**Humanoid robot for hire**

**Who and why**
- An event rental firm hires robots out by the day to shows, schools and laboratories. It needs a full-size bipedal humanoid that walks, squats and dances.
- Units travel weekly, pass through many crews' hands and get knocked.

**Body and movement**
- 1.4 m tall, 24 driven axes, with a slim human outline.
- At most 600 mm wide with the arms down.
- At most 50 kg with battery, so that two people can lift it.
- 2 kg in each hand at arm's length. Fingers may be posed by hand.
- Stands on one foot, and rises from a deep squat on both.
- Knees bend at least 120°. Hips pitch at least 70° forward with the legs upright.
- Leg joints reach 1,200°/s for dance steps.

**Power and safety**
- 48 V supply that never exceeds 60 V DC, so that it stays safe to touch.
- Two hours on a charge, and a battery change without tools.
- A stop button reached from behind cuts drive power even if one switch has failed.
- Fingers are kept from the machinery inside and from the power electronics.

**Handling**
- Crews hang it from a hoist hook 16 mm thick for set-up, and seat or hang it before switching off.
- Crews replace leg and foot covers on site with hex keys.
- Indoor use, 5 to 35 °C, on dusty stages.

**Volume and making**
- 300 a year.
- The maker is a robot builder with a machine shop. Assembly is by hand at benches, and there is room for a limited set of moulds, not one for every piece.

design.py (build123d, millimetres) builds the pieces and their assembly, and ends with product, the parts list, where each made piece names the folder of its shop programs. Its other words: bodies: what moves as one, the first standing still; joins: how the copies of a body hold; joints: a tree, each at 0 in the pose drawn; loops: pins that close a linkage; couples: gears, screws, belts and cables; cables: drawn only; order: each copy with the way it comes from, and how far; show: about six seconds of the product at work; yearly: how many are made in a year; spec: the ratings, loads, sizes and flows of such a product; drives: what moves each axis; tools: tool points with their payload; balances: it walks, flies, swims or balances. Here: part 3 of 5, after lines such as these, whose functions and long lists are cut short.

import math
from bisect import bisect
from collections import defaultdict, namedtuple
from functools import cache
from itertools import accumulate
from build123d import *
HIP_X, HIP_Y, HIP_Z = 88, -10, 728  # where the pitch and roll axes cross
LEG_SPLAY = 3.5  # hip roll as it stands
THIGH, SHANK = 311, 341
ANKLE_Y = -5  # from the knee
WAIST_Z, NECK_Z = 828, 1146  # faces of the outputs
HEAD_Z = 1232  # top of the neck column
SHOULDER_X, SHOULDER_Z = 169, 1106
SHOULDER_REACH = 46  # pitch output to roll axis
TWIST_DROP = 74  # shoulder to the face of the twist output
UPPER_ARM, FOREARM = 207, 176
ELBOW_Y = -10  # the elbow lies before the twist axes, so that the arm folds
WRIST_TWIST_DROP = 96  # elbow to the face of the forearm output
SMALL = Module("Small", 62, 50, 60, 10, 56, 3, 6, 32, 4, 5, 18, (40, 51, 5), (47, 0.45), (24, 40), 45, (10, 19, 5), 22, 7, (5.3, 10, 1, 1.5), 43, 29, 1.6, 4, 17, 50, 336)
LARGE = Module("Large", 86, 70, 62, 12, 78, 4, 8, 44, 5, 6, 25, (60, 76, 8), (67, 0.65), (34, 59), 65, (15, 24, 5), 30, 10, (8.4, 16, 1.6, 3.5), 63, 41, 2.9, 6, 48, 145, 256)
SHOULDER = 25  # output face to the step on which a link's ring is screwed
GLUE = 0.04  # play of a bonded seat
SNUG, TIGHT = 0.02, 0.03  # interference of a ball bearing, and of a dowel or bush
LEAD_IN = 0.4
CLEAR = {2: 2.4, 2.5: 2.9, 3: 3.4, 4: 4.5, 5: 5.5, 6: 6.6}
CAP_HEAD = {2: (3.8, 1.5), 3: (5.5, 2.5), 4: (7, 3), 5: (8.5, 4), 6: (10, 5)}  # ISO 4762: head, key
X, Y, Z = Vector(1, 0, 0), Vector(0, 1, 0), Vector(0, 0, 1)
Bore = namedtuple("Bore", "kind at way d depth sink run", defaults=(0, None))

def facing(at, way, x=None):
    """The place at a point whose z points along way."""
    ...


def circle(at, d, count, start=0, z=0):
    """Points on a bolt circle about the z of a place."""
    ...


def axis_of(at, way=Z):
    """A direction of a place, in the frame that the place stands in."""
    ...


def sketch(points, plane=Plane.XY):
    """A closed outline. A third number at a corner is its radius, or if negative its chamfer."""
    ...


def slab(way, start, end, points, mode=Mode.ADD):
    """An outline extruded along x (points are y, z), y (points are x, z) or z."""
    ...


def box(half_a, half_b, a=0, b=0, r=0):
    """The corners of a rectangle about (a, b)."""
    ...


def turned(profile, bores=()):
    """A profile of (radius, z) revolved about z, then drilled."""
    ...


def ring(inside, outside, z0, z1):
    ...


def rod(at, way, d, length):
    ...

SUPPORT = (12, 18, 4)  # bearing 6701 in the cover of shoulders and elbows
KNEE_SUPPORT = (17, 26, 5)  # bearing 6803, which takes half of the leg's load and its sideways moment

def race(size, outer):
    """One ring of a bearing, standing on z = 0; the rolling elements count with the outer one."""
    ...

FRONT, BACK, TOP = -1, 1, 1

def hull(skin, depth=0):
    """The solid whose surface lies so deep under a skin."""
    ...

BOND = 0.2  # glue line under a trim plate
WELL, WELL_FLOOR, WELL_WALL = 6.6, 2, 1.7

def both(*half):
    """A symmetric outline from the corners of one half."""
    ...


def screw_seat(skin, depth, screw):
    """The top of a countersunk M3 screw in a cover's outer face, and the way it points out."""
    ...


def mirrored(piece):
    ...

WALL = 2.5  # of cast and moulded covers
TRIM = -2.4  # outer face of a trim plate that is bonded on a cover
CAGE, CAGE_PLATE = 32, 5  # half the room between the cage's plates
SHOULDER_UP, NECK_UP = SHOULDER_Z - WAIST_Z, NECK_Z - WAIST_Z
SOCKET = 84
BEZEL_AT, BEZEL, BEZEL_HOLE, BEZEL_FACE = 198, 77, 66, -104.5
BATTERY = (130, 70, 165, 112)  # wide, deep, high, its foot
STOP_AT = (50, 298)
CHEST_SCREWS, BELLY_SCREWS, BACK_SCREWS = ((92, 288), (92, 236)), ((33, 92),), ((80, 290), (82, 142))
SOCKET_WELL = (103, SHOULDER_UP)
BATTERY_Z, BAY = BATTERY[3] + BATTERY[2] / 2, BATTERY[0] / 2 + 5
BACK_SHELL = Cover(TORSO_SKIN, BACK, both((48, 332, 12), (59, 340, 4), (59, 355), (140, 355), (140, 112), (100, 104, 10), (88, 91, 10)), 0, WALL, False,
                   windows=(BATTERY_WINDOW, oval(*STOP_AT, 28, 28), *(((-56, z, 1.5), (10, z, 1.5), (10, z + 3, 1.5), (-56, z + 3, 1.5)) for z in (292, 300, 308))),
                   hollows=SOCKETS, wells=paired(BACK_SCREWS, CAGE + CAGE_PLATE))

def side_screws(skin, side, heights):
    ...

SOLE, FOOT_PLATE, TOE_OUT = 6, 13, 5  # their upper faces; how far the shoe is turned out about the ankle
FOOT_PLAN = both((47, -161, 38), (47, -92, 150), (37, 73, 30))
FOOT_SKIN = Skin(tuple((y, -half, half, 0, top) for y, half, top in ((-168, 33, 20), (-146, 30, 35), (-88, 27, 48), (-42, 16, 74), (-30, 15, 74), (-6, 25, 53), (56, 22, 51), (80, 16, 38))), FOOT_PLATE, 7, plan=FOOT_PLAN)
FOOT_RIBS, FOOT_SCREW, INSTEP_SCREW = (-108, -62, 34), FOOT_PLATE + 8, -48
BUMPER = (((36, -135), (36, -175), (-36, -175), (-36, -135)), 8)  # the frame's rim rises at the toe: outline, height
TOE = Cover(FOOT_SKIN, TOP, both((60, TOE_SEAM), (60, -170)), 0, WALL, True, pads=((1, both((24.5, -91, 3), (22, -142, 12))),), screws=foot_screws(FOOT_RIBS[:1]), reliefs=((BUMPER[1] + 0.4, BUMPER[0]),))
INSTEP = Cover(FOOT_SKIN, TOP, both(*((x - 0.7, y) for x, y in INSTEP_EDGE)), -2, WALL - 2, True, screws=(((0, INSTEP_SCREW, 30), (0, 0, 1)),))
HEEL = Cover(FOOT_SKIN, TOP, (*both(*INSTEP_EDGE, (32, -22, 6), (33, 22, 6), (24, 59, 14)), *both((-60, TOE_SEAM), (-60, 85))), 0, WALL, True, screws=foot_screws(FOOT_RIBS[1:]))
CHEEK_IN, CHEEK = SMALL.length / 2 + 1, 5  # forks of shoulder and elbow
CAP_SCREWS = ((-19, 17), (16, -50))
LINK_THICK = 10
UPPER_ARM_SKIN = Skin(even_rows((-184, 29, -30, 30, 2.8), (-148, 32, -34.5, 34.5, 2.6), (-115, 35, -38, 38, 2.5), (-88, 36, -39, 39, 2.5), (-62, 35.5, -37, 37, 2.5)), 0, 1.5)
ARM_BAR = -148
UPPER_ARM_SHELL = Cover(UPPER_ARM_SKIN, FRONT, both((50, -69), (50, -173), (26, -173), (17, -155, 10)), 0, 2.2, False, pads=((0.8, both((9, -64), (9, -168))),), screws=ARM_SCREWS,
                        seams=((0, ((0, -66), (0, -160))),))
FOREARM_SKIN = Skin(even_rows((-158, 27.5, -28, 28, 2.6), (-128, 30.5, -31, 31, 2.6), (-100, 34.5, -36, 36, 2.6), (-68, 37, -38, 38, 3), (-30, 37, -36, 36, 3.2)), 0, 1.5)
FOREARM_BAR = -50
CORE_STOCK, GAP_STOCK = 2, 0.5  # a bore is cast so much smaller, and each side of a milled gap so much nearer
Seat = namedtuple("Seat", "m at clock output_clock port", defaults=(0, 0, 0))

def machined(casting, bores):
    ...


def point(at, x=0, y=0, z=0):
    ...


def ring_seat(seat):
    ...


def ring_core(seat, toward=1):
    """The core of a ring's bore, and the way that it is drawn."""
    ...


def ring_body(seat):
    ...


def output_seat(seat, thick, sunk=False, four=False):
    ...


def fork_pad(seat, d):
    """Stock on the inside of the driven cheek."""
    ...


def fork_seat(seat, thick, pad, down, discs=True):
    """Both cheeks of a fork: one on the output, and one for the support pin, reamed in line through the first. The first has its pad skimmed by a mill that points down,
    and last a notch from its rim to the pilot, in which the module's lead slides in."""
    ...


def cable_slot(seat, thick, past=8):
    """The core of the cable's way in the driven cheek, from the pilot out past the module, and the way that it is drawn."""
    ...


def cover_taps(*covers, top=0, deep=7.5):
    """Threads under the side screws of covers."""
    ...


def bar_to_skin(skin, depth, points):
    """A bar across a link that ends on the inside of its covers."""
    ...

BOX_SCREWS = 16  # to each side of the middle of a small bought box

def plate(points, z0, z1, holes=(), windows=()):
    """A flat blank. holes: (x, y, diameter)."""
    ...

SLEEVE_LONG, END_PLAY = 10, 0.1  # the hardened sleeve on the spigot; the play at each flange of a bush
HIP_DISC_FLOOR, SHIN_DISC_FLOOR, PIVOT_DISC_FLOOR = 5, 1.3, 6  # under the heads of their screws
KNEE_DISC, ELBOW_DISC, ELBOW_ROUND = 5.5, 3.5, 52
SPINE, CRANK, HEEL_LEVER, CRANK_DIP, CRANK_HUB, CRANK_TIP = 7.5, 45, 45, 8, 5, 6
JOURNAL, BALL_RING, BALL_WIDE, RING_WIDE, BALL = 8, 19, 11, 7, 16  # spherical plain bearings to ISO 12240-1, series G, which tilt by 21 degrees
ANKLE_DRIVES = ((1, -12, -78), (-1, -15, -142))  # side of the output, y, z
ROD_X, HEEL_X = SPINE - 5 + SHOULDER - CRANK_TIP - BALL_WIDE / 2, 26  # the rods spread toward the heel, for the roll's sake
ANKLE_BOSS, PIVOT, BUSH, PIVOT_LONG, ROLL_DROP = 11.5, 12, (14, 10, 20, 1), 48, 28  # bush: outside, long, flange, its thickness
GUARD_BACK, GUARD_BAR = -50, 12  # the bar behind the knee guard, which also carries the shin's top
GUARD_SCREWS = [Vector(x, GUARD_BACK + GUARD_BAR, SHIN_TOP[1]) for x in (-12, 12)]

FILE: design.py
GUARD = ((-68, 17, 13, -60, -51), (-25, 24.5, 13.5, -61, -50), (0, 19.5, 15.5, -58, -47), (20, 20, 16.5, -51.5, -41), (34, 20, 16, -41, -31))  # z, half widths of edge and face, front, back
GUARD_FACE = ((-58, -68), (-60.5, -22, 200), (-53, 16, 60), (-44.5, 28), (-36, 34))  # from the side


@cache
def knee_guard_casting():
    with BuildPart() as guard:
        loft([sketch(both((face, front), (edge, back - 2), (edge, back)), Plane.XY.offset(z)) for z, edge, face, front, back in GUARD], ruled=True)
        slab(X, -30, 30, [*GUARD_FACE, (0, GUARD[-1][0]), (0, GUARD[0][0])], Mode.INTERSECT)
        slab(Y, GUARD_BACK - 2.5, GUARD_BACK, box(15.5, 15, 0, -48, 3))
    return guard.part


def knee_guard_bores():
    return [Bore("tap", p - Y * GUARD_BAR, -Y, 3, 5) for p in GUARD_SCREWS]


@cache
def make_knee_guard():
    return machined(knee_guard_casting(), knee_guard_bores())


def shin_disc_profile():
    return [(2.25, 0), (19, 0), (19, 3.5, -2), (4.3, 3.5), (4.3, SHIN_DISC_FLOOR), (2.25, SHIN_DISC_FLOOR)]


@cache
def make_shin_disc():
    return turned(shin_disc_profile())


JOURNAL_LONG = BALL_WIDE - 0.2  # a screw in its end clamps the ball against the shoulder


@cache
def crank_casting():
    """In its module's frame, the arm along x. It is steel, and its journal is one piece with it."""
    with BuildPart() as crank:
        add(rod((0, 0, -CRANK_HUB), Z, 44, CRANK_HUB))
        slab(Z, -CRANK_HUB, CRANK_TIP, [(8, -20), (CRANK + 8, -6.5, 6), (CRANK + 8, 6.5, 6), (8, 20)])
        slab(Y, -22, 22, [(0, 0), (SMALL.case / 2 + 2, 0, 1.5), (SMALL.case / 2 + 2, CRANK_TIP + 1), (0, CRANK_TIP + 1)], Mode.SUBTRACT)
        slab(Y, -22, 22, [(CRANK - 8, -CRANK_HUB), (CRANK + 9, -CRANK_HUB), (CRANK + 9, 2)], Mode.SUBTRACT)
        add([rod((CRANK, 0, CRANK_TIP), Z, 13, GAP_STOCK), rod((CRANK, 0, CRANK_TIP), Z, JOURNAL + CORE_STOCK, JOURNAL_LONG)])
    return crank.part


def crank_bores():
    end = Vector(CRANK, 0, CRANK_TIP + JOURNAL_LONG)
    return [*output_seat(Seat(SMALL, Pos(), 0, 30), CRANK_HUB, sunk=True), Bore("face", end + Z, -Z, 14, 1), Bore("journal", end, -Z, JOURNAL - SNUG, JOURNAL_LONG), Bore("tap", end, -Z, 5, 9.5)]


@cache
def make_crank():
    return machined(crank_casting(), crank_bores())


ROD_THICK, ROD_WIDE, ROD_EYE = 8, 12, 25


def rod_length(k):
    """Between the balls, with the foot square to the shank."""
    _, y, z = ANKLE_DRIVES[k]
    return round(math.hypot(y - ANKLE_Y, SHANK + z, HEEL_X - ROD_X))


def push_rod_blank(k):
    """It lies along x, from the heel's ball."""
    with BuildPart() as blank:
        with BuildSketch(Plane.XY.offset(-ROD_THICK / 2)) as outline:
            Rectangle(rod_length(k), ROD_WIDE, align=(Align.MIN, Align.CENTER))
            with Locations((0, 0), (rod_length(k), 0)):
                Circle(ROD_EYE / 2)
            fillet([v for v in outline.vertices() if abs(v.Y) > 1], 20)
            with Locations((0, 0), (rod_length(k), 0)):
                Circle(BALL_RING / 2 - 0.75, mode=Mode.SUBTRACT)
        extrude(amount=ROD_THICK)
    return blank.part


def push_rod_bores(k):
    """Each bearing is pressed against a lip."""
    return [Bore("bore", Vector(x, 0, ROD_THICK / 2), -Z, BALL_RING - TIGHT, (ROD_THICK + RING_WIDE) / 2, BALL_RING + 0.6) for x in (0, rod_length(k))]


@cache
def make_long_rod():
    return machined(push_rod_blank(0), push_rod_bores(0))


@cache
def make_short_rod():
    return machined(push_rod_blank(1), push_rod_bores(1))


@cache
def make_rod_bearing(outer):
    with BuildPart() as piece:
        if outer:
            Cylinder(BALL_RING / 2, RING_WIDE)
            Sphere(BALL / 2 + 0.03, mode=Mode.SUBTRACT)
        else:
            Sphere(BALL / 2)
            Cylinder(BALL, BALL_WIDE, mode=Mode.INTERSECT)
            Cylinder(JOURNAL / 2, BALL, mode=Mode.SUBTRACT)
    return piece.part


HEEL_LUG = 12  # half its width


def heel_bar_profile():
    """It is bonded in the heel's lug up to its collar, and carries a ball on each end."""
    shoulder, r, bar = HEEL_X - BALL_WIDE / 2, (JOURNAL - SNUG) / 2, (PIVOT - GLUE) / 2
    end = [(bar, shoulder - 3, -LEAD_IN), (r + 1.2, shoulder - 3), (r + 1.2, shoulder), (r, shoulder), (r, shoulder + JOURNAL_LONG, -LEAD_IN), (0, shoulder + JOURNAL_LONG)]
    return [*((p[0], -p[1], *p[2:]) for p in end[::-1]), (bar, HEEL_LUG), (bar + 1.5, HEEL_LUG), (bar + 1.5, HEEL_LUG + 2, -0.3), (bar, HEEL_LUG + 2), *end]


def heel_bar_bores():
    return [Bore("tap", Z * s * (HEEL_X - BALL_WIDE / 2 + JOURNAL_LONG), Z * -s, 5, 9.5) for s in (1, -1)]


@cache
def make_heel_bar():
    return turned(heel_bar_profile(), heel_bar_bores())


@cache
def make_nut(d, across, high):
    with BuildPart() as nut:
        with BuildSketch():
            RegularPolygon(across / 2, 6, major_radius=False)
            Circle(d / 2, mode=Mode.SUBTRACT)
        extrude(amount=high)
    return nut.part


# Ankle cross: from the pitch axis
GAP_MILL = 14  # the end mill that skims the faces for the bushes' flanges
CROSS_IN, CROSS_LONG = ANKLE_BOSS + BUSH[3] + END_PLAY, 16


@cache
def ankle_cross_casting():
    out = PIVOT_LONG / 2 + 0.2
    with BuildPart() as cross:
        slab(Y, -CROSS_LONG, CROSS_LONG, both((out, 0), (out, -24, 6), (9, -ROLL_DROP - 11, 6)))
        add(rod((-out, 0, 0), X, 2 * CROSS_LONG + 0.4, 2 * out))
        slab(Y, -20, 20, both((CROSS_IN - GAP_STOCK, 20), (CROSS_IN - GAP_STOCK, -17.5, 0.9)), Mode.SUBTRACT)
    return cross.part


def ankle_cross_bores():
    out = PIVOT_LONG / 2 + 0.2
    return [Bore("ream", X * out, -X, PIVOT, 2 * out + 0.5, PIVOT + 0.8), *(Bore("face", Vector(0, s * (CROSS_LONG + 1), -ROLL_DROP), Y * -s, BUSH[2] + 1.5, 1) for s in (-1, 1)),
            Bore("ream", Vector(0, -CROSS_LONG, -ROLL_DROP), Y, BUSH[0], 2 * CROSS_LONG + 0.5, BUSH[0] + 0.8),
            *(Bore("slot", Vector(s * (CROSS_IN - GAP_MILL / 2), -24, CROSS_LONG + 1), -Z, GAP_MILL, 2 * CROSS_LONG + 1.5, run=Y * 48) for s in (1, -1))]


@cache
def make_ankle_cross():
    return machined(ankle_cross_casting(), ankle_cross_bores())


def ankle_pin_profile():
    return [(0, -PIVOT_LONG / 2), ((PIVOT - SNUG) / 2, -PIVOT_LONG / 2, -0.5), ((PIVOT - SNUG) / 2, PIVOT_LONG / 2, -0.5), (0, PIVOT_LONG / 2)]


def ankle_pin_bores():
    return [Bore("tap", Z * s * PIVOT_LONG / 2, Z * -s, 5, 9) for s in (1, -1)]


@cache
def make_ankle_pin():
    return turned(ankle_pin_profile(), ankle_pin_bores())


@cache
def make_bush(shaft, size):
    """A flanged bronze bush to ISO 3547; z runs from the face that it is pressed against into the bore."""
    outside, long, flange, thick = size
    bore, seat = shaft / 2 + 0.015, (outside + 2 * TIGHT) / 2
    return turned([(bore, -thick), (flange / 2, -thick), (flange / 2, 0), (seat, 0), (seat, long - thick, -0.3), (bore, long - thick)])


def pivot_disc_profile():
    return [(CLEAR[5] / 2, 0), (21, 0), (21, 4), (18.5, 7), (12, 9.5), (5.3, 9.5), (5.3, PIVOT_DISC_FLOOR), (CLEAR[5] / 2, PIVOT_DISC_FLOOR)]


@cache
def make_pivot_disc():
    return turned(pivot_disc_profile())


# Foot
ROLL_Z = HIP_Z - (THIGH + SHANK + ROLL_DROP) * math.cos(math.radians(LEG_SPLAY))
HEEL_BALL = Vector(0, HEEL_LEVER * math.cos(math.radians(CRANK_DIP)), ROLL_Z + ROLL_DROP - HEEL_LEVER * math.sin(math.radians(CRANK_DIP)))
UPRIGHT_IN, UPRIGHT_TOP = CROSS_LONG + BUSH[3] + END_PLAY, ROLL_Z + 11
PIN_LOCK = Vector(0, -(UPRIGHT_IN + PIVOT_LONG / 2) / 2, UPRIGHT_TOP)  # a set screw holds the roll pin


def shoe(s=1):
    return Rot(0, 0, s * TOE_OUT)


@cache
def shoe_plate():
    """Two keels stiffen it toward the toe."""
    outline, high = BUMPER
    with BuildPart() as plate:
        slab(Z, FOOT_PLATE, FOOT_PLATE + high, [(x - math.copysign(0.5, x), y - 0.5) for x, y in outline])
        add(hull(FOOT_SKIN), mode=Mode.INTERSECT)
        slab(Z, FOOT_PLATE, FOOT_PLATE + high, [(x * 0.9, y + 6, r) for x, y, r in FOOT_PLAN], Mode.SUBTRACT)
        slab(Z, SOLE, FOOT_PLATE, FOOT_PLAN)
        for x in (-19, 14):
            slab(X, x, x + 5, [(-148, FOOT_PLATE), (-108, 30), (-32, 33), (-23, FOOT_PLATE)])
        for y in FOOT_RIBS:
            add(bar_to_skin(FOOT_SKIN, WALL, box(4, 6.5, y, FOOT_PLATE + 6.5)))
        add(bar_to_skin(FOOT_SKIN, INSTEP.inner, box(5, 35, INSTEP_SCREW + 2.5, FOOT_PLATE + 35)) & Solid.make_box(24, 100, 100, Plane((-14, -80, 0))))
    return plate.part


@cache
def foot_frame_casting():
    """The left one."""
    with BuildPart() as frame:
        add(shoe() * shoe_plate())
        for y in (-PIVOT_LONG / 2, UPRIGHT_IN - GAP_STOCK):
            slab(Y, y, y + PIVOT_LONG / 2 - UPRIGHT_IN + GAP_STOCK, both((24, FOOT_PLATE - 1), (11, UPRIGHT_TOP, 9)))
        slab(X, -HEEL_LUG, HEEL_LUG, [(PIVOT_LONG / 2 - 1, FOOT_PLATE - 1), (HEEL_BALL.Y + 11, FOOT_PLATE - 1), (HEEL_BALL.Y + 10.1, HEEL_BALL.Z), (HEEL_BALL.Y - 10.1, HEEL_BALL.Z), (PIVOT_LONG / 2 - 1, ROLL_Z + 8)])
        add(rod(HEEL_BALL - X * HEEL_LUG, X, 20, 2 * HEEL_LUG))
    return frame.part


def foot_frame_bores():
    taps = [b._replace(at=point(shoe(), *b.at), way=axis_of(shoe(), b.way)) for b in (*cover_taps(TOE, HEEL), *cover_taps(INSTEP, top=INSTEP.outer))]
    return [Bore("ream", Vector(0, INSTEP_SCREW - 4, ROLL_Z), Y, PIVOT, PIVOT_LONG / 2 - INSTEP_SCREW + 4.5, PIVOT + 0.8), Bore("ream", HEEL_BALL + X * HEEL_LUG, -X, PIVOT, 2 * HEEL_LUG + 0.5, PIVOT + 0.8),
            Bore("tap", PIN_LOCK, -Z, 3, 6.5), *taps, *(Bore("slot", Vector(-28, s * (UPRIGHT_IN - GAP_MILL / 2), UPRIGHT_TOP + 1), -Z, GAP_MILL, 32, run=X * 56) for s in (1, -1))]


@cache
def make_left_foot_frame():
    return machined(foot_frame_casting(), foot_frame_bores())


def make_right_foot_frame():
    return mirrored(make_left_foot_frame())


@cache
def make_sole():
    return plate(FOOT_PLAN, 0, SOLE)


# Shoulder bracket: from the roll axis, on the left
SHOULDER_PITCH_SEAT = Seat(SMALL, facing((-SHOULDER_REACH, 0, 0), -X, Y), 0, 0, 90)

SHOULDER_ROLL_SEAT = Seat(SMALL, facing((0, -CHEEK_IN, 0), Y, -X), 30, -30, 270)
SMALL_FLANGE, SMALL_PAD = 6, 45
DRUM, SHOULDER_DISC, SHOULDER_DISC_FLOOR = 82, (-15, -28), 2  # the bracket's round root; x and z of the disc on each cheek


def shoulder_bracket_cores():
    return [cable_slot(SHOULDER_ROLL_SEAT, CHEEK)]


@cache
def shoulder_bracket_casting():
    base, (x, z), r = -SHOULDER_REACH, CAP_SCREWS[1], DRUM / 2
    with BuildPart() as bracket:
        add(facing(X * base, X) * turned([(0, 0), (r, 0, -1), (r, 6), (r - 2, 6), (r - 2, 8), (r, 8), (r, 17, -2), (0, 17)]))
        slab(X, base + SMALL_FLANGE, 0, box(CHEEK_IN, r + 1), Mode.SUBTRACT)
        slab(X, base, 0, box(CHEEK_IN, 10, 0, -33), Mode.SUBTRACT)
        for y in (-CHEEK_IN - CHEEK, CHEEK_IN):
            slab(Y, y, y + CHEEK, [(base + 10, 15), (-26, 23), (24, 23, 22), (x + 6, z - 8, 5), (-10, -64, 20), (-34, -53, 8), (base + 10, -15)])
        add(fork_pad(SHOULDER_ROLL_SEAT, SMALL_PAD - 1))
        add(shoulder_bracket_cores()[0][0], mode=Mode.SUBTRACT)
    return bracket.part


def shoulder_bracket_bores():
    return [*output_seat(SHOULDER_PITCH_SEAT, SMALL_FLANGE, True), *fork_seat(SHOULDER_ROLL_SEAT, CHEEK, SMALL_PAD, -X, False),
            *(Bore("tap", Vector(x, s * (CHEEK_IN + CHEEK), z), Y * -s, d, CHEEK + 1.5) for x, z, d in (*((*p, 3) for p in CAP_SCREWS), (*SHOULDER_DISC, 4)) for s in (1, -1))]


@cache
def make_shoulder_bracket():
    return machined(shoulder_bracket_casting(), shoulder_bracket_bores())


def shoulder_disc_profile():
    return [(CLEAR[4] / 2, 0), (15, 0), (15, 2.5), (11.5, 2.5), (11.5, 4.5, -1), (5, 4.5), (5, SHOULDER_DISC_FLOOR), (CLEAR[4] / 2, SHOULDER_DISC_FLOOR)]


@cache
def make_shoulder_disc():
    return turned(shoulder_disc_profile())


# Shoulder link and upper arm frame: from the shoulder, along the arm
TWIST_SEAT = Seat(SMALL, facing((0, 0, -TWIST_DROP), -Z, X), 0, 0, -45)
ELBOW = Pos(0, ELBOW_Y, -UPPER_ARM)
ELBOW_SEAT = Seat(SMALL, facing((-CHEEK_IN, 0, 0), X, Z), 30, 165, 345)
ELBOW_ON_ARM = ELBOW_SEAT._replace(at=ELBOW * ELBOW_SEAT.at)
RING_FROM = SHOULDER - CHEEK_IN  # where a fork's ring begins


@cache
def shoulder_link_casting():
    top = SMALL_FLANGE - TWIST_DROP
    with BuildPart() as link:
        slab(Y, -LINK_THICK / 2, LINK_THICK / 2, [(26, -17), (16, -43, 12), (20, top - 1), (-20, top - 1), (-18, -45, 20), (-26, -17)])
        add(rod(Y * RING_FROM, Y, SMALL.case + 1, 2 * LINK_THICK), mode=Mode.SUBTRACT)
        add([ring_body(SHOULDER_ROLL_SEAT), rod((0, 0, -TWIST_DROP), Z, 44, SMALL_FLANGE)])
        slab(Y, -LINK_THICK / 2, LINK_THICK / 2, both((4.5, -37, 3), (5, top)), Mode.SUBTRACT)
        add(ring_core(SHOULDER_ROLL_SEAT)[0], mode=Mode.SUBTRACT)
    return link.part


def shoulder_link_bores():
    return [*ring_seat(SHOULDER_ROLL_SEAT), *output_seat(TWIST_SEAT, SMALL_FLANGE, True, True)]


@cache
def make_shoulder_link():
    return machined(shoulder_link_casting(), shoulder_link_bores())


SHUTTER = ((44.8, 12), (44.8, 60), (44.8, 107), (41.5, 117), (39.3, 127))  # radius, and angle from the arm


@cache
def make_shoulder_shutter():
    """It turns with the link, and runs under the cap's crown."""
    rim = [(Y * -r).rotate(Axis.Z, angle) for r, angle in SHUTTER]
    with BuildPart() as shutter:
        with BuildSketch(Plane.XZ):
            with BuildLine():
                ThreePointArc(*rim[:3])
                ThreePointArc(*rim[2:])
                Polyline(rim[-1], (0, 0), rim[0])
            make_face()
            Circle(SMALL.case / 2 + 0.5 + BOND / 2, mode=Mode.SUBTRACT)
        extrude(amount=LINK_THICK / 2, both=True)
        slab(Y, -LINK_THICK, LINK_THICK, [(0, 0), (26.2, -17), (16.2, -43, 11.8), (20.2, SMALL_FLANGE - TWIST_DROP - 1), (0, -TWIST_DROP)], Mode.SUBTRACT)
    return shutter.part


def upper_arm_frame_cores():
    return [ring_core(TWIST_SEAT, -1)]


@cache
def upper_arm_frame_casting():
    top, end, out = -TWIST_DROP - SHOULDER, -TWIST_DROP - SMALL.length - 8, SMALL.case / 2 + 0.6
    with BuildPart() as frame:
        add(ring_body(TWIST_SEAT))
        slab(X, -10, 10, [*both((out, top - 1), (out, end - 4, 6), (22, end - 12)), *both((-26, top - 1), (-26, end - 1.2, 2))])
        slab(X, RING_FROM, RING_FROM + SMALL.ring, [(-22, end - 9), (22, end - 9), (16, -UPPER_ARM + 16), (-21, -UPPER_ARM + 26)])
        slab(X, -15, 15, box(10, 11, 4, end - 20, 3))
        add(ring_body(ELBOW_ON_ARM))
        add(bar_to_skin(UPPER_ARM_SKIN, 2.2, box(13, 4.5, 0, ARM_BAR)))
        add([upper_arm_frame_cores()[0][0], ring_core(ELBOW_ON_ARM)[0]], mode=Mode.SUBTRACT)
    return frame.part


def upper_arm_frame_bores():
    back = UPPER_ARM_SHELL._replace(screws=side_screws(UPPER_ARM_SKIN, BACK, [ARM_BAR]))
    return [*ring_seat(TWIST_SEAT), *ring_seat(ELBOW_ON_ARM), *cover_taps(UPPER_ARM_SHELL, back, top=TRIM)]


@cache
def make_upper_arm_frame():
    return machined(upper_arm_frame_casting(), upper_arm_frame_bores())


SADDLE, SADDLE_RAIL = (9, 14), 34.5  # each rail lies between these to the side; its radius


@cache
def make_elbow_saddle():
    """From the elbow's axis. Two rails run round the front of the module, from a block that closes the notch in the arm's shell."""
    (inner, outer), hug = SADDLE, SMALL.case / 2 + 0.5 + BOND / 2
    with BuildPart() as saddle:
        for s in (1, -1):
            add(rod(X * s * inner, X * s, 2 * SADDLE_RAIL, outer - inner))
            slab(X, s * (inner + outer) / 2 - 2.5, s * (inner + outer) / 2 + 2.5, [(-2, 20), (-26, 20), (-18, 34, 8), (-18, 52), (-2, 52)])
        slab(X, -outer - 3, outer + 3, [(-2, 30), (-15, 26), (-15, 52), (-2, 52)])
        add([rod(X * -30, X, 2 * hug, 30 + inner), rod(X * inner, X, SMALL.barrel + BOND, 20)], mode=Mode.SUBTRACT)
        add(rod((0, -15, 44), -Y, 11, 2))
        slab(X, -30, 30, box(20, 60, 15.8), Mode.SUBTRACT)
        slab(X, RING_FROM - BOND / 2, RING_FROM + SMALL.ring + BOND / 2, [(0, 20), (-11.1, 20), (-12.1, 56), (0, 56)], Mode.SUBTRACT)
    return saddle.part


# Elbow fork and wrist stem: from the elbow's height, on the twist axis
WRIST_SEAT = Seat(SMALL, facing((0, 0, -WRIST_TWIST_DROP), Z, X), 0, 0, 150)
ELBOW_ON_FORK = ELBOW_SEAT._replace(at=Pos(0, ELBOW_Y, 0) * ELBOW_SEAT.at)
WRIST_TONGUE, WRIST_LUG, WRIST_ROUND = 9, 20, 34
CLEVIS_PLAY = 0.6  # at wrist and knuckles the screw clamps the tongue to one cheek; the other stands so far off


def elbow_fork_cores():
    return [cable_slot(ELBOW_ON_FORK, CHEEK), ring_core(WRIST_SEAT, -1)]


@cache
def elbow_fork_casting():
    floor, out = SHOULDER - WRIST_TWIST_DROP, CHEEK_IN + CHEEK
    with BuildPart() as fork:
        add(ring_body(WRIST_SEAT))
        slab(Z, floor, floor + SMALL.ring, box(out, 13))
        for s in (1, -1):
            add(rod((s * CHEEK_IN, ELBOW_Y, 0), X * s, ELBOW_ROUND, CHEEK))
            slab(X, s * (out - CHEEK / 2) - CHEEK / 2, s * (out - CHEEK / 2) + CHEEK / 2, [(-22, -12), (15, 0), (13, -34), (13, floor + 1), (-13, floor + 1), (-13, -34)])
        add(bar_to_skin(FOREARM_SKIN, -BOND, box(12.5, 4.5, 0, FOREARM_BAR)) - Solid.make_box(2 * out - 2, 80, 20, Plane((1 - out, -40, FOREARM_BAR - 10))))
        add(fork_pad(ELBOW_ON_FORK, SMALL_PAD - 1))
        add([core for core, _ in elbow_fork_cores()], mode=Mode.SUBTRACT)
    return fork.part


def forearm_screw_seats():
    """Front left, front right, back left, back right."""
    return [screw_seat(FOREARM_SKIN, TRIM, s) for side in (FRONT, BACK) for s in side_screws(FOREARM_SKIN, side, [FOREARM_BAR])]


def elbow_fork_bores():
    return [*ring_seat(WRIST_SEAT), *fork_seat(ELBOW_ON_FORK, CHEEK, SMALL_PAD, -Z), *(Bore("tap", p - n * 1.8, -n, 3, 7.5) for p, n in forearm_screw_seats())]


@cache
def make_elbow_fork():
    return machined(elbow_fork_casting(), elbow_fork_bores())


@cache
def wrist_stem_casting():
    top = -WRIST_TWIST_DROP - SMALL_FLANGE
    with BuildPart() as stem:
        add(rod((0, 0, top), Z, 44, SMALL_FLANGE))
        slab(Y, -8, 8, both((17, top + 1), (9, top - 14)))
        add(turned([(0, top), (9.5, top), (9.5, top - 24), (11.5, top - 26), (11.5, 30 - FOREARM), (9, 30 - FOREARM), (9, 27 - FOREARM), (11.5, 27 - FOREARM), (11.5, 19 - FOREARM), (0, 19 - FOREARM)]))
        slab(Y, -6, 6, box(WRIST_LUG - 2, 4.5, 0, 22 - FOREARM))
        for s in (1, -1):
            slab(X, s * (WRIST_LUG - 2.5) - 2.5, s * (WRIST_LUG - 2.5) + 2.5, both((WRIST_ROUND / 2, -FOREARM), (7, 31 - FOREARM, 5)))
            add([rod((s * 4, 0, -FOREARM), X * s, WRIST_ROUND - 5, WRIST_LUG - 4), rod((s * (WRIST_LUG - 5), 0, -FOREARM), X * s, WRIST_ROUND + 0.4, 5)])
        slab(Y, -20, 20, box(WRIST_TONGUE + CLEVIS_PLAY / 2, WRIST_ROUND / 2 - 0.3, -CLEVIS_PLAY / 2, -FOREARM), Mode.SUBTRACT)
    return stem.part


def wrist_stem_bores():
    return [*output_seat(WRIST_SEAT, SMALL_FLANGE, True, True), Bore("drill", Vector(WRIST_LUG, 0, -FOREARM), -X, CLEAR[5], WRIST_LUG - WRIST_TONGUE + 0.5),
            Bore("tap", Vector(-WRIST_LUG, 0, -FOREARM), X, 5, WRIST_LUG - WRIST_TONGUE + 1.5)]


@cache
def make_wrist_stem():
    return machined(wrist_stem_casting(), wrist_stem_bores())


# Hand: the left one, from the wrist. It has no drives: wrist and knuckles are set by hand and clamped by a screw each, and are listed as one body
CLEVIS, FINGER_PITCH, KNUCKLE, TONGUE = 7.2, 17.5, 11, 6  # the first: half the width of a knuckle
FINGER_LINK, THUMB_BASE, FINGERTIP = 31, 36, 28
SLEEVE = (8.2, 8.5, 4)  # of a finger's link: half thickness, half width, how far it ends from each knuckle
PALM = ((-26, -13, 20, 21), (-40, -11, 23, 31), (-62, -15, 25, 35), (-77, -9, 24, 35))  # z, inner face, back, half width
PALM_SEAM, PALM_FLOOR, PALM_SCREWS = 12, -5, ((19, -39), (26, -69))  # the back is a lid over a pocket
PALM_POCKET = both((13, -31, 3), (14, -44, 3), (26, -46, 3), (29, -62, 3), (21, -64, 3), (21, -73, 3))
# (x, y, z) of the first knuckle, and how far each link points inward
FINGERS = (((5, -1.5 * FINGER_PITCH, -84), (8, 28, 46)), ((12, -0.5 * FINGER_PITCH, -91), (6, 32, 54)), ((12, 0.5 * FINGER_PITCH, -91), (8, 36, 56)), ((5, 1.5 * FINGER_PITCH, -84), (8, 36, 56)))
THUMB = ((-19, -22, -32.5), (36, 20, 16))


def faceted(sections):
    """A body through (z, corners) with flat flanks."""
    loft([sketch(points, Plane.XY.offset(z)) for z, points in sections], ruled=True)


def palm_section(inner, wide):
    return [(PALM_SEAM, -wide), (PALM_SEAM, wide), (inner + 7, wide), (inner, wide - 7), (inner, 7 - wide), (inner + 7, -wide)]


def palm_screws(x):
    return [Vector(x, s * y, z) for y, z in PALM_SCREWS for s in (1, -1)]


@cache
def palm_casting():
    (x, y, z), r = THUMB[0], KNUCKLE / 2
    with BuildPart() as palm:
        faceted([(z, palm_section(inner, wide)) for z, inner, _, wide in PALM])
        slab(X, PALM_FLOOR, PALM_SEAM, PALM_POCKET, Mode.SUBTRACT)
        add([rod((-WRIST_TONGUE, 0, 0), X, WRIST_ROUND - 2, 2 * WRIST_TONGUE), Rot(0, 0, 90) * rod((0, 0, PALM[0][0]), Z, 30, 8.4)])
        slab(X, -WRIST_TONGUE, WRIST_TONGUE, box(12, 10, 0, -10))
        slab(Z, 15, 20, box(20, 20), Mode.SUBTRACT)
        slab(Y, y - TONGUE / 2, y + TONGUE / 2, [(x - r, z - r, r - 0.1), (FINGERS[0][0][0], z - r), (FINGERS[0][0][0], z + r), (x - r, z + r, r - 0.1)])
        for (x, y, z), _ in FINGERS:
            slab(Y, y - TONGUE / 2, y + TONGUE / 2, [(x - r, PALM[-1][0]), (x - r, z - r, r - 0.1), (x + r, z - r, r - 0.1), (x + r, PALM[-1][0] - 0.3), (min(x + r, PALM_SEAM) - 0.5, PALM[-1][0])])
        slab(Y, 0.3 - FINGER_PITCH, FINGER_PITCH - 0.3, [(0, PALM[-1][0]), (5, -84.5), (19, -84.5, -2), (19, PALM[-1][0] - 0.3), (PALM_SEAM, PALM[-1][0] - 0.3), (PALM_SEAM, PALM[-1][0])])
    return palm.part


@cache
def make_hand_back():
    with BuildPart() as lid:
        faceted([(z, [(PALM_SEAM, -wide), (back - 6, -wide), (back, 9 - wide), (back, wide - 9), (back - 6, wide), (PALM_SEAM, wide)]) for z, _, back, wide in PALM])
        slab(X, PALM_SEAM, PALM_SEAM + 6, PALM_POCKET, Mode.SUBTRACT)
        for p in palm_screws(PALM_SEAM):
            add([rod(p, X, CLEAR[3], 5), rod(p + X * 5, X, WELL - 0.4, 10)], mode=Mode.SUBTRACT)
    return lid.part


def palm_bores():
    return [Bore("tap", X * WRIST_TONGUE, -X, 5, 2 * WRIST_TONGUE + 2), *(Bore("tap", p, -X, 3, 7) for p in palm_screws(PALM_SEAM)),
            *(Bore("drill", Vector(p) + (out := Y * math.copysign(1, p[1])) * TONGUE / 2, -out, CLEAR[3], TONGUE + 0.5) for p, _ in (THUMB, *FINGERS))]


def make_left_palm():
    return machined(palm_casting(), palm_bores())


def make_right_palm():
    return mirrored(machined(palm_casting(), palm_bores()))


def octagon(thick, wide, bevel):
    return [(*p, -bevel) for p in box(thick, wide)]


def phalanx(sections=(), length=None):
    """A finger's link, from its knuckle down: a clevis, a body through (z, half thickness, half width, bevel), and a tongue unless it is the tip."""
    r = KNUCKLE / 2
    with BuildPart() as link:
        slab(Y, -CLEVIS, CLEVIS, both((r, r, r - 0.1), (r, r + 1 - length if length else -8)))
        if sections:
            faceted([(z, octagon(*size)) for z, *size in sections])
        slab(Y, -TONGUE / 2 - CLEVIS_PLAY, TONGUE / 2, box(15, 15, 0, 14 - r), Mode.SUBTRACT)
        if length:
            slab(Y, -TONGUE / 2, TONGUE / 2, both((r, r + 1 - length), (r, -length - r, r - 0.1)))
    return link.part


def phalanx_bores(length=None):
    """The screw's head passes one cheek, and bears on the tongue."""
    return [Bore("drill", -Y * CLEVIS, Y, CAP_HEAD[3][0] + 0.3, CLEVIS - 2), Bore("tap", Y * CLEVIS, -Y, 3, CLEVIS - 2),
            *([Bore("drill", Vector(0, -TONGUE / 2, -length), Y, CLEAR[3], TONGUE + 0.5)] if length else [])]


@cache
def finger_link_casting():
    return phalanx(length=FINGER_LINK)


@cache
def fingertip_casting():
    return phalanx(((-5, 8, 8, 2.5), (-16, 8, 8, 2.5), (-25, 6.2, 6.4, 2.5), (-FINGERTIP, 3.5, 4, 1.5)))


@cache
def thumb_base_casting():
    return phalanx(((-3.5, 8, 9, 3), (-10, 11.5, 10.5, 4), (-17, 11.5, 10.5, 4), (6 - THUMB_BASE, 9, 9.5, 3.5)), THUMB_BASE)


@cache
def make_finger_link():
    return machined(finger_link_casting(), phalanx_bores(FINGER_LINK))


@cache
def make_finger_sleeve():
    """It is slid over a link from the tongue's end."""
    thick, wide, short = SLEEVE
    with BuildPart() as sleeve:
        slab(Z, short - FINGER_LINK, -short, octagon(thick, wide, 2))
        slab(Z, -FINGER_LINK, 0, box((KNUCKLE + BOND) / 2, CLEVIS + BOND / 2), Mode.SUBTRACT)
    return sleeve.part


@cache
def make_fingertip():
    return machined(fingertip_casting(), phalanx_bores())


@cache
def make_thumb_base():
    return machined(thumb_base_casting(), phalanx_bores(THUMB_BASE))


# ---------------------------------------------------------------- Torso cage, from the face of the waist output
BASE_HALF, BASE_THICK, NECK_HALF = 39, 8, 40
# The flank's linkage ties the shoulder down to the waist: links from the side's eye to a knuckle, rods from there to a bar at the cage's foot, and two ties on each face.
FLANK_EYE, FLANK_KNUCKLE, FLANK_FOOT = Vector(91, 0, 124), Vector(66, 0, 56), Vector(52, 0, 9)
SHORT_TIE, LONG_TIE = (FLANK_KNUCKLE, Vector(41, 0, 24)), (Vector(76, 0, 117), Vector(51, 0, 73))
TIE_THICK, FLANK_LINK_THICK = 4, 6
GUARD_LINE, GUARD_PEGS, GUARD_PEG = ((39.5, 8.5), (43.5, 22), (43.5, 60), (51, 102), (82, 132), (84, 178)), ((42.5, 44), (74, 163)), 2.5  # the wall that closes the cage's side
SIDE_OUT = SHOULDER_X - SHOULDER_REACH - SHOULDER
SIDE_X = SIDE_OUT - SMALL.ring / 2
TORSO_ON_WAIST = Seat(LARGE, facing((0, 0, 0), -Z, X))
ARM_SEAT = SHOULDER_PITCH_SEAT._replace(at=Pos(SHOULDER_X, 0, SHOULDER_UP) * SHOULDER_PITCH_SEAT.at)
NECK_SEAT = Seat(SMALL, facing((0, 0, NECK_UP), -Z, X))
NECK_PLATE = NECK_UP - SHOULDER - SMALL.ring
SIDE_SCREWS = ((SIDE_X, SHOULDER_UP + 26), (SIDE_X, SHOULDER_UP - 26), (SIDE_X, 168), (FLANK_FOOT.X, FLANK_FOOT.Z))
BASE_SCREWS, NECK_SCREWS = ((33, BASE_THICK / 2), (20, BASE_THICK / 2)), ((34, NECK_PLATE + SMALL.ring / 2),)
SOCKET_SCREWS = [Vector(SIDE_OUT - SMALL.ring, 0, SHOULDER_UP + s * 37) for s in (1, -1)]
COMPUTER_Z, COMPUTER_HOLES = 188, (43, 29)
POWER_Z, POWER_BOARD, POWER_HOLES, STANDOFF = 78, (42, 56), (37, 51), 6
POWER_PLUGS = {"left arm": (33, 38), "right arm": (-33, 38), "neck": (33, -14), "left leg": (12, -31), "right leg": (-12, -31), "stop": (37, 2), "resistor": (24, -48),
               "motion computer": (-35, -14), "vision computer": (-35, -25), "signals": (-20, -51)}  # on the board
RESISTOR_Z, RESISTOR_HOLES, RESISTOR = 165, 30, (50, 16, 16)
TRAY_THICK, TRAY_DEEP, TRAY_HALF, TRAY_HOLES = 2, 46, 60, (54, 42)
SOCKET_Z = BATTERY[3] + 11
FRONT_UNITS = {"Waist camera": 19, "Speaker": 130, "Microphone array": 301}  # heights on the front plate
FAN_Z, FAN_HOLES = 262, 20


def corners(half, z):
    return [(i * half[0], z + j * half[1]) for i in (1, -1) for j in (1, -1)]


def cage_holes():
    holes = (*((x, z, CLEAR[4]) for x, z in (*SIDE_SCREWS, *BASE_SCREWS, *NECK_SCREWS, *GUARD_PEGS)), (FLANK_EYE.X, FLANK_EYE.Z, CLEAR[5]))
    return [*(Bore("drill", Vector(s * x, z, 0), Z, d, CAGE_PLATE + 0.5) for x, z, d in holes for s in (1, -1)),
            *(Bore("tap", Vector(s * p.X, p.Z, 0), Z, 4, CAGE_PLATE + 1.5) for p in (SHORT_TIE[1], *LONG_TIE) for s in (1, -1))]


def torso_side_cores():
    return [ring_core(ARM_SEAT, -1)]


@cache
def torso_side_casting():
    inner, top = SIDE_OUT - SMALL.ring, SHOULDER_UP + 32
    with BuildPart() as side:
        slab(Y, -CAGE, CAGE, box(SMALL.ring / 2, 32, SIDE_X, SHOULDER_UP))
        slab(Y, -15, 15, [(SIDE_OUT, top + 10), (inner, top + 10), (inner, FLANK_EYE.Z), (SIDE_OUT - 2, FLANK_EYE.Z), (SIDE_OUT, 140)])
        add([rod((x, -CAGE, z), Y, d, 2 * CAGE) for x, z, d in ((*SIDE_SCREWS[2], 10), (FLANK_EYE.X, FLANK_EYE.Z, 12))])
        add(torso_side_cores()[0][0], mode=Mode.SUBTRACT)
    return side.part


def torso_side_bores():
    return [*ring_seat(ARM_SEAT), *(Bore("tap", Vector(x, s * CAGE, z), Y * -s, 4, 8) for x, z in SIDE_SCREWS[:3] for s in (1, -1)), *(Bore("tap", FLANK_EYE + Y * s * CAGE, Y * -s, 5, 11.5) for s in (1, -1)),
            *(Bore("drill", p + X * SMALL.ring, -X, CLEAR[3], SMALL.ring + 0.5) for p in SOCKET_SCREWS)]


@cache
def make_torso_side():
    return machined(torso_side_casting(), torso_side_bores())


def apart(a, b):
    return (b - a).length


@cache
def flank_link_casting():
    """Along x from the eye, z out of the cage's plate. Its face is bevelled, and it steps over the short tie at the knuckle."""
    long, back = apart(FLANK_EYE, FLANK_KNUCKLE), TIE_THICK
    kite = [(6, -4), (0.55 * long, -11), (long - 8, -7), (long - 8, 7), (0.55 * long, 11), (6, 4)]
    with BuildPart() as link:
        slab(Z, back, back + 3.5, [(0, -4), *kite[:3], (long, -7), (long, 7), *kite[3:], (0, 4)])
        extrude(sketch(kite, Plane.XY.offset(back + 3.5)), FLANK_LINK_THICK - 2.5, dir=Z, taper=45)
        add([rod((0, 0, 0), Z, 13, back + FLANK_LINK_THICK), rod((long, 0, back), Z, 18, FLANK_LINK_THICK)])
    return link.part


def flank_link_bores():
    top = TIE_THICK + FLANK_LINK_THICK
    return [Bore("drill", Vector(x, 0, top), -Z, CLEAR[5], top + 0.5) for x in (0, apart(FLANK_EYE, FLANK_KNUCKLE))]


@cache
def make_flank_link():
    return machined(flank_link_casting(), flank_link_bores())


def tie_blank(ends):
    long = apart(*ends)
    return plate([(x + sense * a, sense * b, *r) for x, sense in ((0, -1), (long, 1)) for a, b, *r in ((-10, -2.5), (-4, -5.5), (5.5, -5.5, 4), (5.5, 5.5, 4), (-4, 5.5), (-10, 2.5))], 0, TIE_THICK,
                 [(0, 0, CLEAR[5 if ends is SHORT_TIE else 4]), (long, 0, CLEAR[4])])


@cache
def make_short_tie():
    return tie_blank(SHORT_TIE)


@cache
def make_long_tie():
    return tie_blank(LONG_TIE)


KNUCKLE_BARREL, FOOT_BAR, FLANK_ROD, ROD_PIN, FLANK_RODS = 22, 14, 12, 7, (-18, 0, 18)  # the last: where the rods stand, from front to back
FLANK_GROOVES, FLANK_GROOVE = (20, 25, 30), (2, 1.2)  # where each begins; wide, deep


def flank_knuckle_profile():
    half = CAGE + CAGE_PLATE
    end = [(KNUCKLE_BARREL / 2, half - 7, -1.5), (7, half - 7), (7, half), (0, half)]
    return [*((p[0], -p[1], *p[2:]) for p in end[::-1]), *end]


def flank_foot_profile():
    return [(0, -CAGE), (FOOT_BAR / 2, -CAGE), (FOOT_BAR / 2, CAGE), (0, CAGE)]


def cross_bar_bores(d, half, screw):
    """The rods are bonded in sockets along x; each end has a thread."""
    return [*(Bore("drill", Vector(d / 2, 0, z), -X, ROD_PIN + 0.1, 9.5) for z in FLANK_RODS), *(Bore("tap", Z * s * half, Z * -s, screw, 7.5 if screw == 4 else 11) for s in (1, -1))]


def flank_knuckle_bores():
    return cross_bar_bores(KNUCKLE_BARREL, CAGE + CAGE_PLATE, 5)


def flank_foot_bores():
    return cross_bar_bores(FOOT_BAR, CAGE, 4)


@cache
def make_flank_knuckle():
    return turned(flank_knuckle_profile(), flank_knuckle_bores())


@cache
def make_flank_foot():
    return turned(flank_foot_profile(), flank_foot_bores())


def flank_rod_profile():
    """z runs from the foot bar's axis; its shoulders bear on bar and knuckle."""
    r, pin, (wide, deep), foot, top = FLANK_ROD / 2, ROD_PIN / 2, FLANK_GROOVE, FOOT_BAR / 2, apart(FLANK_FOOT, FLANK_KNUCKLE) - KNUCKLE_BARREL / 2
    ribs = [p for z in FLANK_GROOVES for p in ((r, z), (r - deep, z), (r - deep, z + wide), (r, z + wide))]
    return [(0, foot - 9), (pin, foot - 9, -LEAD_IN), (pin, foot), (r, foot), *ribs, (r, top), (pin, top), (pin, top + 9, -LEAD_IN), (0, top + 9)]


@cache
def make_flank_rod():
    return turned(flank_rod_profile())


@cache
def make_flank_guard():
    """A ribbed wall between the cage's plates, which keeps fingers from the power board. Its pegs are shut in the plates."""
    half = CAGE - 0.2
    with BuildPart() as guard:
        slab(Y, -half, half, [*GUARD_LINE, *((x + 2, z - 0.6) for x, z in GUARD_LINE[::-1])])
        (x0, z0), (x1, z1) = GUARD_LINE[2:4]
        for z in range(72, 106, 8):
            slab(Y, -half, half, box(3, 1.5, x0 + (x1 - x0) * (z - z0) / (z1 - z0) + 4, z))
        slab(Y, -6, 6, [(x0 + 1, 68), (66, 76, 4), (83, 116, 4), (GUARD_LINE[4][0] + 1, GUARD_LINE[4][1] - 1), (x1 + 1, z1)])
        for x, z in GUARD_PEGS:
            wall = GUARD_LINE[2][0] if z < z0 else GUARD_LINE[-1][0]
            for s in (1, -1):
                slab(Y, s * (half - 1.5) - 1.5, s * (half - 1.5) + 1.5, box((wall - x + 4) / 2, 3.5, (wall + x - 2) / 2, z))
                add(rod((x, s * half, z), Y * s, 4, GUARD_PEG))
    return guard.part


def socket_profile():
    """The ring round the shoulder pitch module; z runs from the cage's side outward."""
    inside, outside = SMALL.case / 2 + 0.5, SOCKET / 2
    return [(inside, 0), (outside, 0, -0.5), (outside, 21, 4), (outside - 6, 21), (outside - 6, 23.5, -0.8), (inside, 23.5, -0.5)]


def socket_bores():
    """Two threads hold it; the chest shell takes the front one of two more."""
    return [*(Bore("tap", p, Z, 3, 7) for p in circle(Pos(), SOCKET_SCREWS[0].Z - SOCKET_SCREWS[1].Z, 2)),
            *(Bore("tap", Vector(0, s * SOCKET / 2, SOCKET_WELL[0] - SIDE_OUT), Y * -s, 3, 6) for s in (1, -1))]


@cache
def make_shoulder_socket():
    return turned(socket_profile(), socket_bores())


def edge_taps(screws):
    return [Bore("tap", Vector(i * x, j * CAGE, z), Y * -j, 4, 8) for x, z in screws for i in (1, -1) for j in (1, -1)]


def torso_base_blank():
    return plate(box(BASE_HALF, CAGE, r=2), 0, BASE_THICK)


def torso_base_bores():
    return [*output_seat(TORSO_ON_WAIST, BASE_THICK)[1:], *edge_taps(BASE_SCREWS)]


def make_torso_base():
    return machined(torso_base_blank(), torso_base_bores())


def neck_plate_blank():
    return plate(box(NECK_HALF, CAGE, r=2), NECK_PLATE, NECK_PLATE + SMALL.ring, [(0, 0, SMALL.barrel - CORE_STOCK)])


def neck_plate_bores():
    return [*ring_seat(NECK_SEAT)[1:], *edge_taps(NECK_SCREWS)]


def make_neck_plate():
    return machined(neck_plate_blank(), neck_plate_bores())


# The cage's two plates lie flat as drawn: x across, y up the torso, z = 0 on the side toward the back.
CAGE_OUTLINE = both((FLANK_FOOT.X + 7, 0, 4), (FLANK_FOOT.X + 7, 16, 5), (49, 23, 8), (56, 58, 20), (70, 92, 20), (84, 114, 12), (SIDE_OUT, 117, 6), (SIDE_OUT, SHOULDER_UP + 32, 5), (62, SHOULDER_UP + 36, 4))
CAGE_WINDOWS = [[(s * x, z, 6) for x, z in ((58, 178), (82, 178), (82, 268), (58, 268))] for s in (1, -1)]


def front_plate_blank():
    return plate(CAGE_OUTLINE, 0, CAGE_PLATE, [(0, FAN_Z, 46)], [*CAGE_WINDOWS, both((22, 44, 6), (24, 104, 6))])


def front_plate_bores():
    taps = [*((s * x, z) for x, z in (*CHEST_SCREWS, *BELLY_SCREWS, (RESISTOR_HOLES, RESISTOR_Z)) for s in (1, -1)), *corners((FAN_HOLES, FAN_HOLES), FAN_Z)[::3], *((s * BOX_SCREWS, z) for z in FRONT_UNITS.values() for s in (1, -1))]
    return [*cage_holes(), *(Bore("tap", Vector(x, z, CAGE_PLATE), -Z, 3, CAGE_PLATE + 1) for x, z in taps),
            *(Bore("drill", Vector(x, z, CAGE_PLATE), -Z, CLEAR[3], CAGE_PLATE + 0.5, 2.24 * 3) for x, z in corners(COMPUTER_HOLES, COMPUTER_Z))]


def make_front_plate():
    return machined(front_plate_blank(), front_plate_bores())


# Lifting eye, behind the neck: the robot hangs by it for its first steps, and when it is switched off
EYE_AT, EYE, EYE_WIRE, EYE_FOOT = Vector(0, 58, 356), 20, 8, 5  # its middle, its hole, its section, the plate that is screwed on
EYE_FOOT_TOP = SHOULDER_UP + 36
EYE_SCREWS = [Vector(s * 13, CAGE + CAGE_PLATE + EYE_FOOT, z) for z in (298, 308) for s in (1, -1)]


@cache
def lifting_eye_casting():
    plate_face, top, half = CAGE + CAGE_PLATE, EYE_FOOT_TOP, EYE_WIRE / 2 - 0.5
    with BuildPart() as eye:
        with BuildSketch(Plane.XY.offset(EYE_AT.Z)):
            with Locations(((EYE + EYE_WIRE) / 2, EYE_AT.Y)):
                Circle(EYE_WIRE / 2)
        revolve(axis=Axis(EYE_AT, Y))
        slab(Y, plate_face, plate_face + EYE_FOOT, box(19, 15, 0, top - 15, 4))
        slab(X, -5, 5, [(plate_face + 1, top - 28), (plate_face + EYE_FOOT + 1, top - 28), (EYE_AT.Y + half, top - 4, 10), (EYE_AT.Y + half, EYE_AT.Z - (EYE + EYE_WIRE) / 2),
                        (EYE_AT.Y - half, EYE_AT.Z - (EYE + EYE_WIRE) / 2), (EYE_AT.Y - half, top, 3), (plate_face + 1, top)])
    return eye.part


def lifting_eye_bores():
    return [Bore("drill", p - Y * EYE_FOOT, Y, CLEAR[5], EYE_FOOT + 0.5) for p in EYE_SCREWS]


def make_lifting_eye():
    return machined(lifting_eye_casting(), lifting_eye_bores())


def back_plate_blank():
    return plate(CAGE_OUTLINE, 0, CAGE_PLATE, [], [*([(s * x, z, 6) for x, z in ((62, 178), (82, 178), (82, 268), (62, 268))] for s in (1, -1)),
                                                   box(8, 4, 0, SOCKET_Z, 2), box(26, 14, 0, 254, 6)])


def back_plate_bores():
    taps = [*((x, z) for x, z, _ in BACK_SHELL.wells), *corners(POWER_HOLES, POWER_Z), *corners(TRAY_HOLES, BATTERY_Z), (BOX_SCREWS, SOCKET_Z), (-BOX_SCREWS, SOCKET_Z)]
    return [*cage_holes(), *(Bore("tap", Vector(x, z, 0), Z, 3, CAGE_PLATE + 1) for x, z in taps), Bore("tap", Vector(*STOP_AT, 0), Z, 12, CAGE_PLATE + 2),
            *(Bore("tap", Vector(p.X, p.Z, 0), Z, 5, CAGE_PLATE + 1.6) for p in EYE_SCREWS),
            *(Bore("drill", Vector(x, z, 0), Z, CLEAR[3], CAGE_PLATE + 0.5, 2.24 * 3) for x, z in corners(COMPUTER_HOLES, COMPUTER_Z))]


def make_back_plate():
    return machined(back_plate_blank(), back_plate_bores())


# Battery tray and battery: x across, y up, z out of the back, from the tray's underside
TRAY_BEND, TRAY_IN, LATCH_AT, LATCH_WIDE = 2, BATTERY[0] / 2 + 0.3, 36, 16
POLES, CONTACT, CONTACT_LONG = (-3.6, 3.6), 3.5, 20
LATCH_WINDOW, BARB, LATCH_THICK = (LATCH_WIDE / 2 + 1, 4.5, LATCH_AT - 4.2), 1.8, 3  # the window: half width, half height, middle
RAILS, RAIL, RAIL_FROM, RAIL_PLAY = (42, -30), 8, 11, 0.3  # ribs that carry the battery in slots of the tray; spaced unevenly, so that it fits one way only


def make_battery_tray():
    out = TRAY_IN + TRAY_THICK
    with BuildPart() as tray:
        slab(Y, -TRAY_HALF, TRAY_HALF, both((TRAY_IN, TRAY_THICK, TRAY_BEND), (TRAY_IN, TRAY_DEEP), (out, TRAY_DEEP), (out, 0, TRAY_BEND + TRAY_THICK)))
        slab(X, -out, out, box(*LATCH_WINDOW[:2], 0, LATCH_WINDOW[2]), Mode.SUBTRACT)
        for y in RAILS:
            slab(X, -out, out, box(RAIL / 2 + RAIL_PLAY, TRAY_DEEP, y, RAIL_FROM - 1 + TRAY_DEEP), Mode.SUBTRACT)
        add([rod((x, y, 0), Z, CLEAR[3], TRAY_THICK) for x, y in corners(TRAY_HOLES, 0)], mode=Mode.SUBTRACT)
    return tray.part


def make_battery():
    """Its two latches hook into the tray's windows, and are pressed in by finger and thumb."""
    wide, deep, high, _ = BATTERY
    half = wide / 2
    with BuildPart() as pack:
        slab(Z, TRAY_THICK + 3, deep, box(half, high / 2, r=6))
        chamfer(pack.edges().group_by(Axis.Z)[-1], 4)
        slab(Z, TRAY_THICK, TRAY_THICK + 3, box(44, 30, r=4))
        for y in RAILS:
            slab(Z, RAIL_FROM, TRAY_DEEP, box(TRAY_IN + TRAY_THICK, RAIL / 2, 0, y, 0.8))
        slab(Z, 0, 13.5, box(22, 7, 0, SOCKET_Z - BATTERY_Z), Mode.SUBTRACT)
        add([rod((x, SOCKET_Z - BATTERY_Z, 0), Z, CONTACT, CONTACT_LONG + 0.5) for x in POLES], mode=Mode.SUBTRACT)
        slab(Z, deep - 3, deep, box(34, 7, 0, high / 2 - 28, 6), Mode.SUBTRACT)
        for s in (1, -1):
            slab(Y, -LATCH_WIDE / 2 - 1, LATCH_WIDE / 2 + 1, box(4.5, deep / 2, s * (half - 4.5), deep / 2 + 8), Mode.SUBTRACT)
            slab(Y, -LATCH_WIDE / 2, LATCH_WIDE / 2, [(s * x, z) for x, z in ((half - LATCH_THICK, 7), (half, 7), (half, LATCH_AT - 8), (half + BARB, LATCH_AT - 1), (half + BARB, LATCH_AT), (half, LATCH_AT),
                                                                                      (half, deep - 4), (half - LATCH_THICK, deep - 4))])
    return pack.part


# Bought units: z runs from the face that they are screwed to
@cache
def make_eared_box(wide, high, deep):
    """A unit between two ears, 3 thick, for M3 screws."""
    with BuildPart() as unit:
        slab(Z, 0, 3, box(BOX_SCREWS + 4, min(high / 2, 5), r=2))
        slab(Z, 0, deep, box(wide / 2, high / 2, r=2))
        add([rod((x, 0, 0), Z, CLEAR[3], 3) for x in (-BOX_SCREWS, BOX_SCREWS)], mode=Mode.SUBTRACT)
    return unit.part


def make_battery_socket():
    with BuildPart() as socket:
        add(make_eared_box(24, 11, 12))
        add([rod((x, 0, 0), Z, CONTACT, 12) for x in POLES], mode=Mode.SUBTRACT)
    return socket.part


@cache
def make_battery_contact():
    return turned([(0, 0), (CONTACT / 2, 0), (CONTACT / 2, CONTACT_LONG, -0.8), (0, CONTACT_LONG)])


@cache
def make_computer(deep):
    with BuildPart() as unit:
        slab(Z, 0, deep, box(50, 38, r=3))
        for x in range(-36, 37, 8):
            slab(Z, deep - 8, deep, box(2.5, 40, x), Mode.SUBTRACT)
        add([rod((x, y, 0), Z, 3, 7) for x, y in corners(COMPUTER_HOLES, 0)], mode=Mode.SUBTRACT)
    return unit.part


def make_brake_resistor():
    long, wide, high = RESISTOR
    with BuildPart() as resistor:
        slab(Z, 0, 3, box(RESISTOR_HOLES + 4, wide / 2, r=2))
        slab(X, -long / 2, long / 2, both((wide / 2, 0), (wide / 2, high, 4)))
        add([rod((s * RESISTOR_HOLES, 0, 0), Z, CLEAR[3], 3) for s in (1, -1)], mode=Mode.SUBTRACT)
    return resistor.part


def make_fan():
    with BuildPart() as fan:
        slab(Z, 0, 10, box(25, 25, r=4))
        add(ring(22, 47, 1.5, 10), mode=Mode.SUBTRACT)
        add([rod(p, Z, 11, 2) for p in circle(Pos(), 35, 6)], mode=Mode.SUBTRACT)
        add([rod((x, y, 0), Z, CLEAR[3], 10) for x, y in corners((FAN_HOLES, FAN_HOLES), 0)], mode=Mode.SUBTRACT)
    return fan.part


def make_stop_button():
    return turned([(0, -CAGE_PLATE), (6, -CAGE_PLATE), (6, 0), (10, 0), (10, 42), (6, 42), (6, 57), (12, 57), (12, 64, 4), (0, 64)])


@cache
def make_standoff(d, across, long, stud):
    """A hexagon spacer, male and female."""
    with BuildPart() as post:
        with BuildSketch():
            RegularPolygon(across / 2, 6, major_radius=False)
        extrude(amount=long)
        add(rod((0, 0, -stud), Z, d, stud))
        add(rod((0, 0, 1), Z, d, long), mode=Mode.SUBTRACT)
    return post.part


POWER_THICK, BATTERY_WIRES = 1.6, tuple((x, SOCKET_Z - POWER_Z, 4.5) for x in POLES)

FUSE_PEGS = tuple((s * 15.6, -15.4, 2.4) for s in (1, -1))  # of the holders of the legs' blade fuses


def make_power_board():
    return plate(box(*POWER_BOARD, r=3), 0, POWER_THICK, [*((x, y, 3.2) for x, y in corners(POWER_HOLES, 0)), *BATTERY_WIRES, *FUSE_PEGS])


@cache
def make_support_race(outer):
    return race(SUPPORT, outer)


@cache
def make_knee_race(outer):
    return race(KNEE_SUPPORT, outer)


# Chest light: z runs forward from the breastplate's land
LIGHT, WINDOW, DISPLAY_THICK, WINDOW_THICK = 58, 49, 6, 3
DISPLAY_Z = -DISPLAY_THICK - WINDOW_THICK


def bezel_profile():
    return [(25, DISPLAY_Z - 2), (BEZEL_HOLE / 2 - 0.4, DISPLAY_Z - 2, -0.5), (BEZEL_HOLE / 2 - 0.4, 0), (BEZEL / 2, 0), (BEZEL / 2, 3, 1.5), (35, 3), (LIGHT / 2, 0.5), (LIGHT / 2, DISPLAY_Z), (25, DISPLAY_Z)]


def make_bezel():
    return turned(bezel_profile())


def make_display():
    return ring(0, LIGHT - 0.2, DISPLAY_Z, -WINDOW_THICK)


def make_light_ring():
    return ring(WINDOW + 0.1, LIGHT - 0.1, -WINDOW_THICK, 0)


def window_profile():
    return [(0, -WINDOW_THICK), (WINDOW / 2, -WINDOW_THICK), (WINDOW / 2, 0.5, -0.5), (12, 0.5), (12, 1.5, -0.5), (8, 1.5), (8, 2.2, -0.5), (0, 2.2)]


def make_chest_window():
    return turned(window_profile())


# ---------------------------------------------------------------- Neck, from the face of its output, and head frame
NECK_BASE, NECK_FLOOR, NECK_TALL, COLUMN, COLUMN_BORE, HEAD_FLOOR = 5, 3, HEAD_Z - NECK_Z, 58, 49, 5
STRUT_FOOT, STRUT_TOP, STRUT_LONG = 14, 8, 83  # the struts brace the head's frame: each goes in from below, and is bonded at both ends
STRUT_GROOVES, STRUT_GROOVE = (46, 54, 62), (4, 1.5)  # where each begins; wide, deep
STRUTS = [(Vector(s * a, b, 0), Vector(s * c, d, NECK_TALL)) for a, b, c, d in ((44, 0, 37.5, 0), (14, -41, 28, -25), (31, 31, 27, 26)) for s in (1, -1)]
COLUMN_SCREWS = [p for start in (60, 120) for p in circle(Pos(), (COLUMN + COLUMN_BORE) / 2, 2, start)]
CAMERA_AT, CAMERA_HOLES = Vector(0, -28, 45), 22.5
ON_NECK = Seat(SMALL, facing((0, 0, 0), -Z, X))
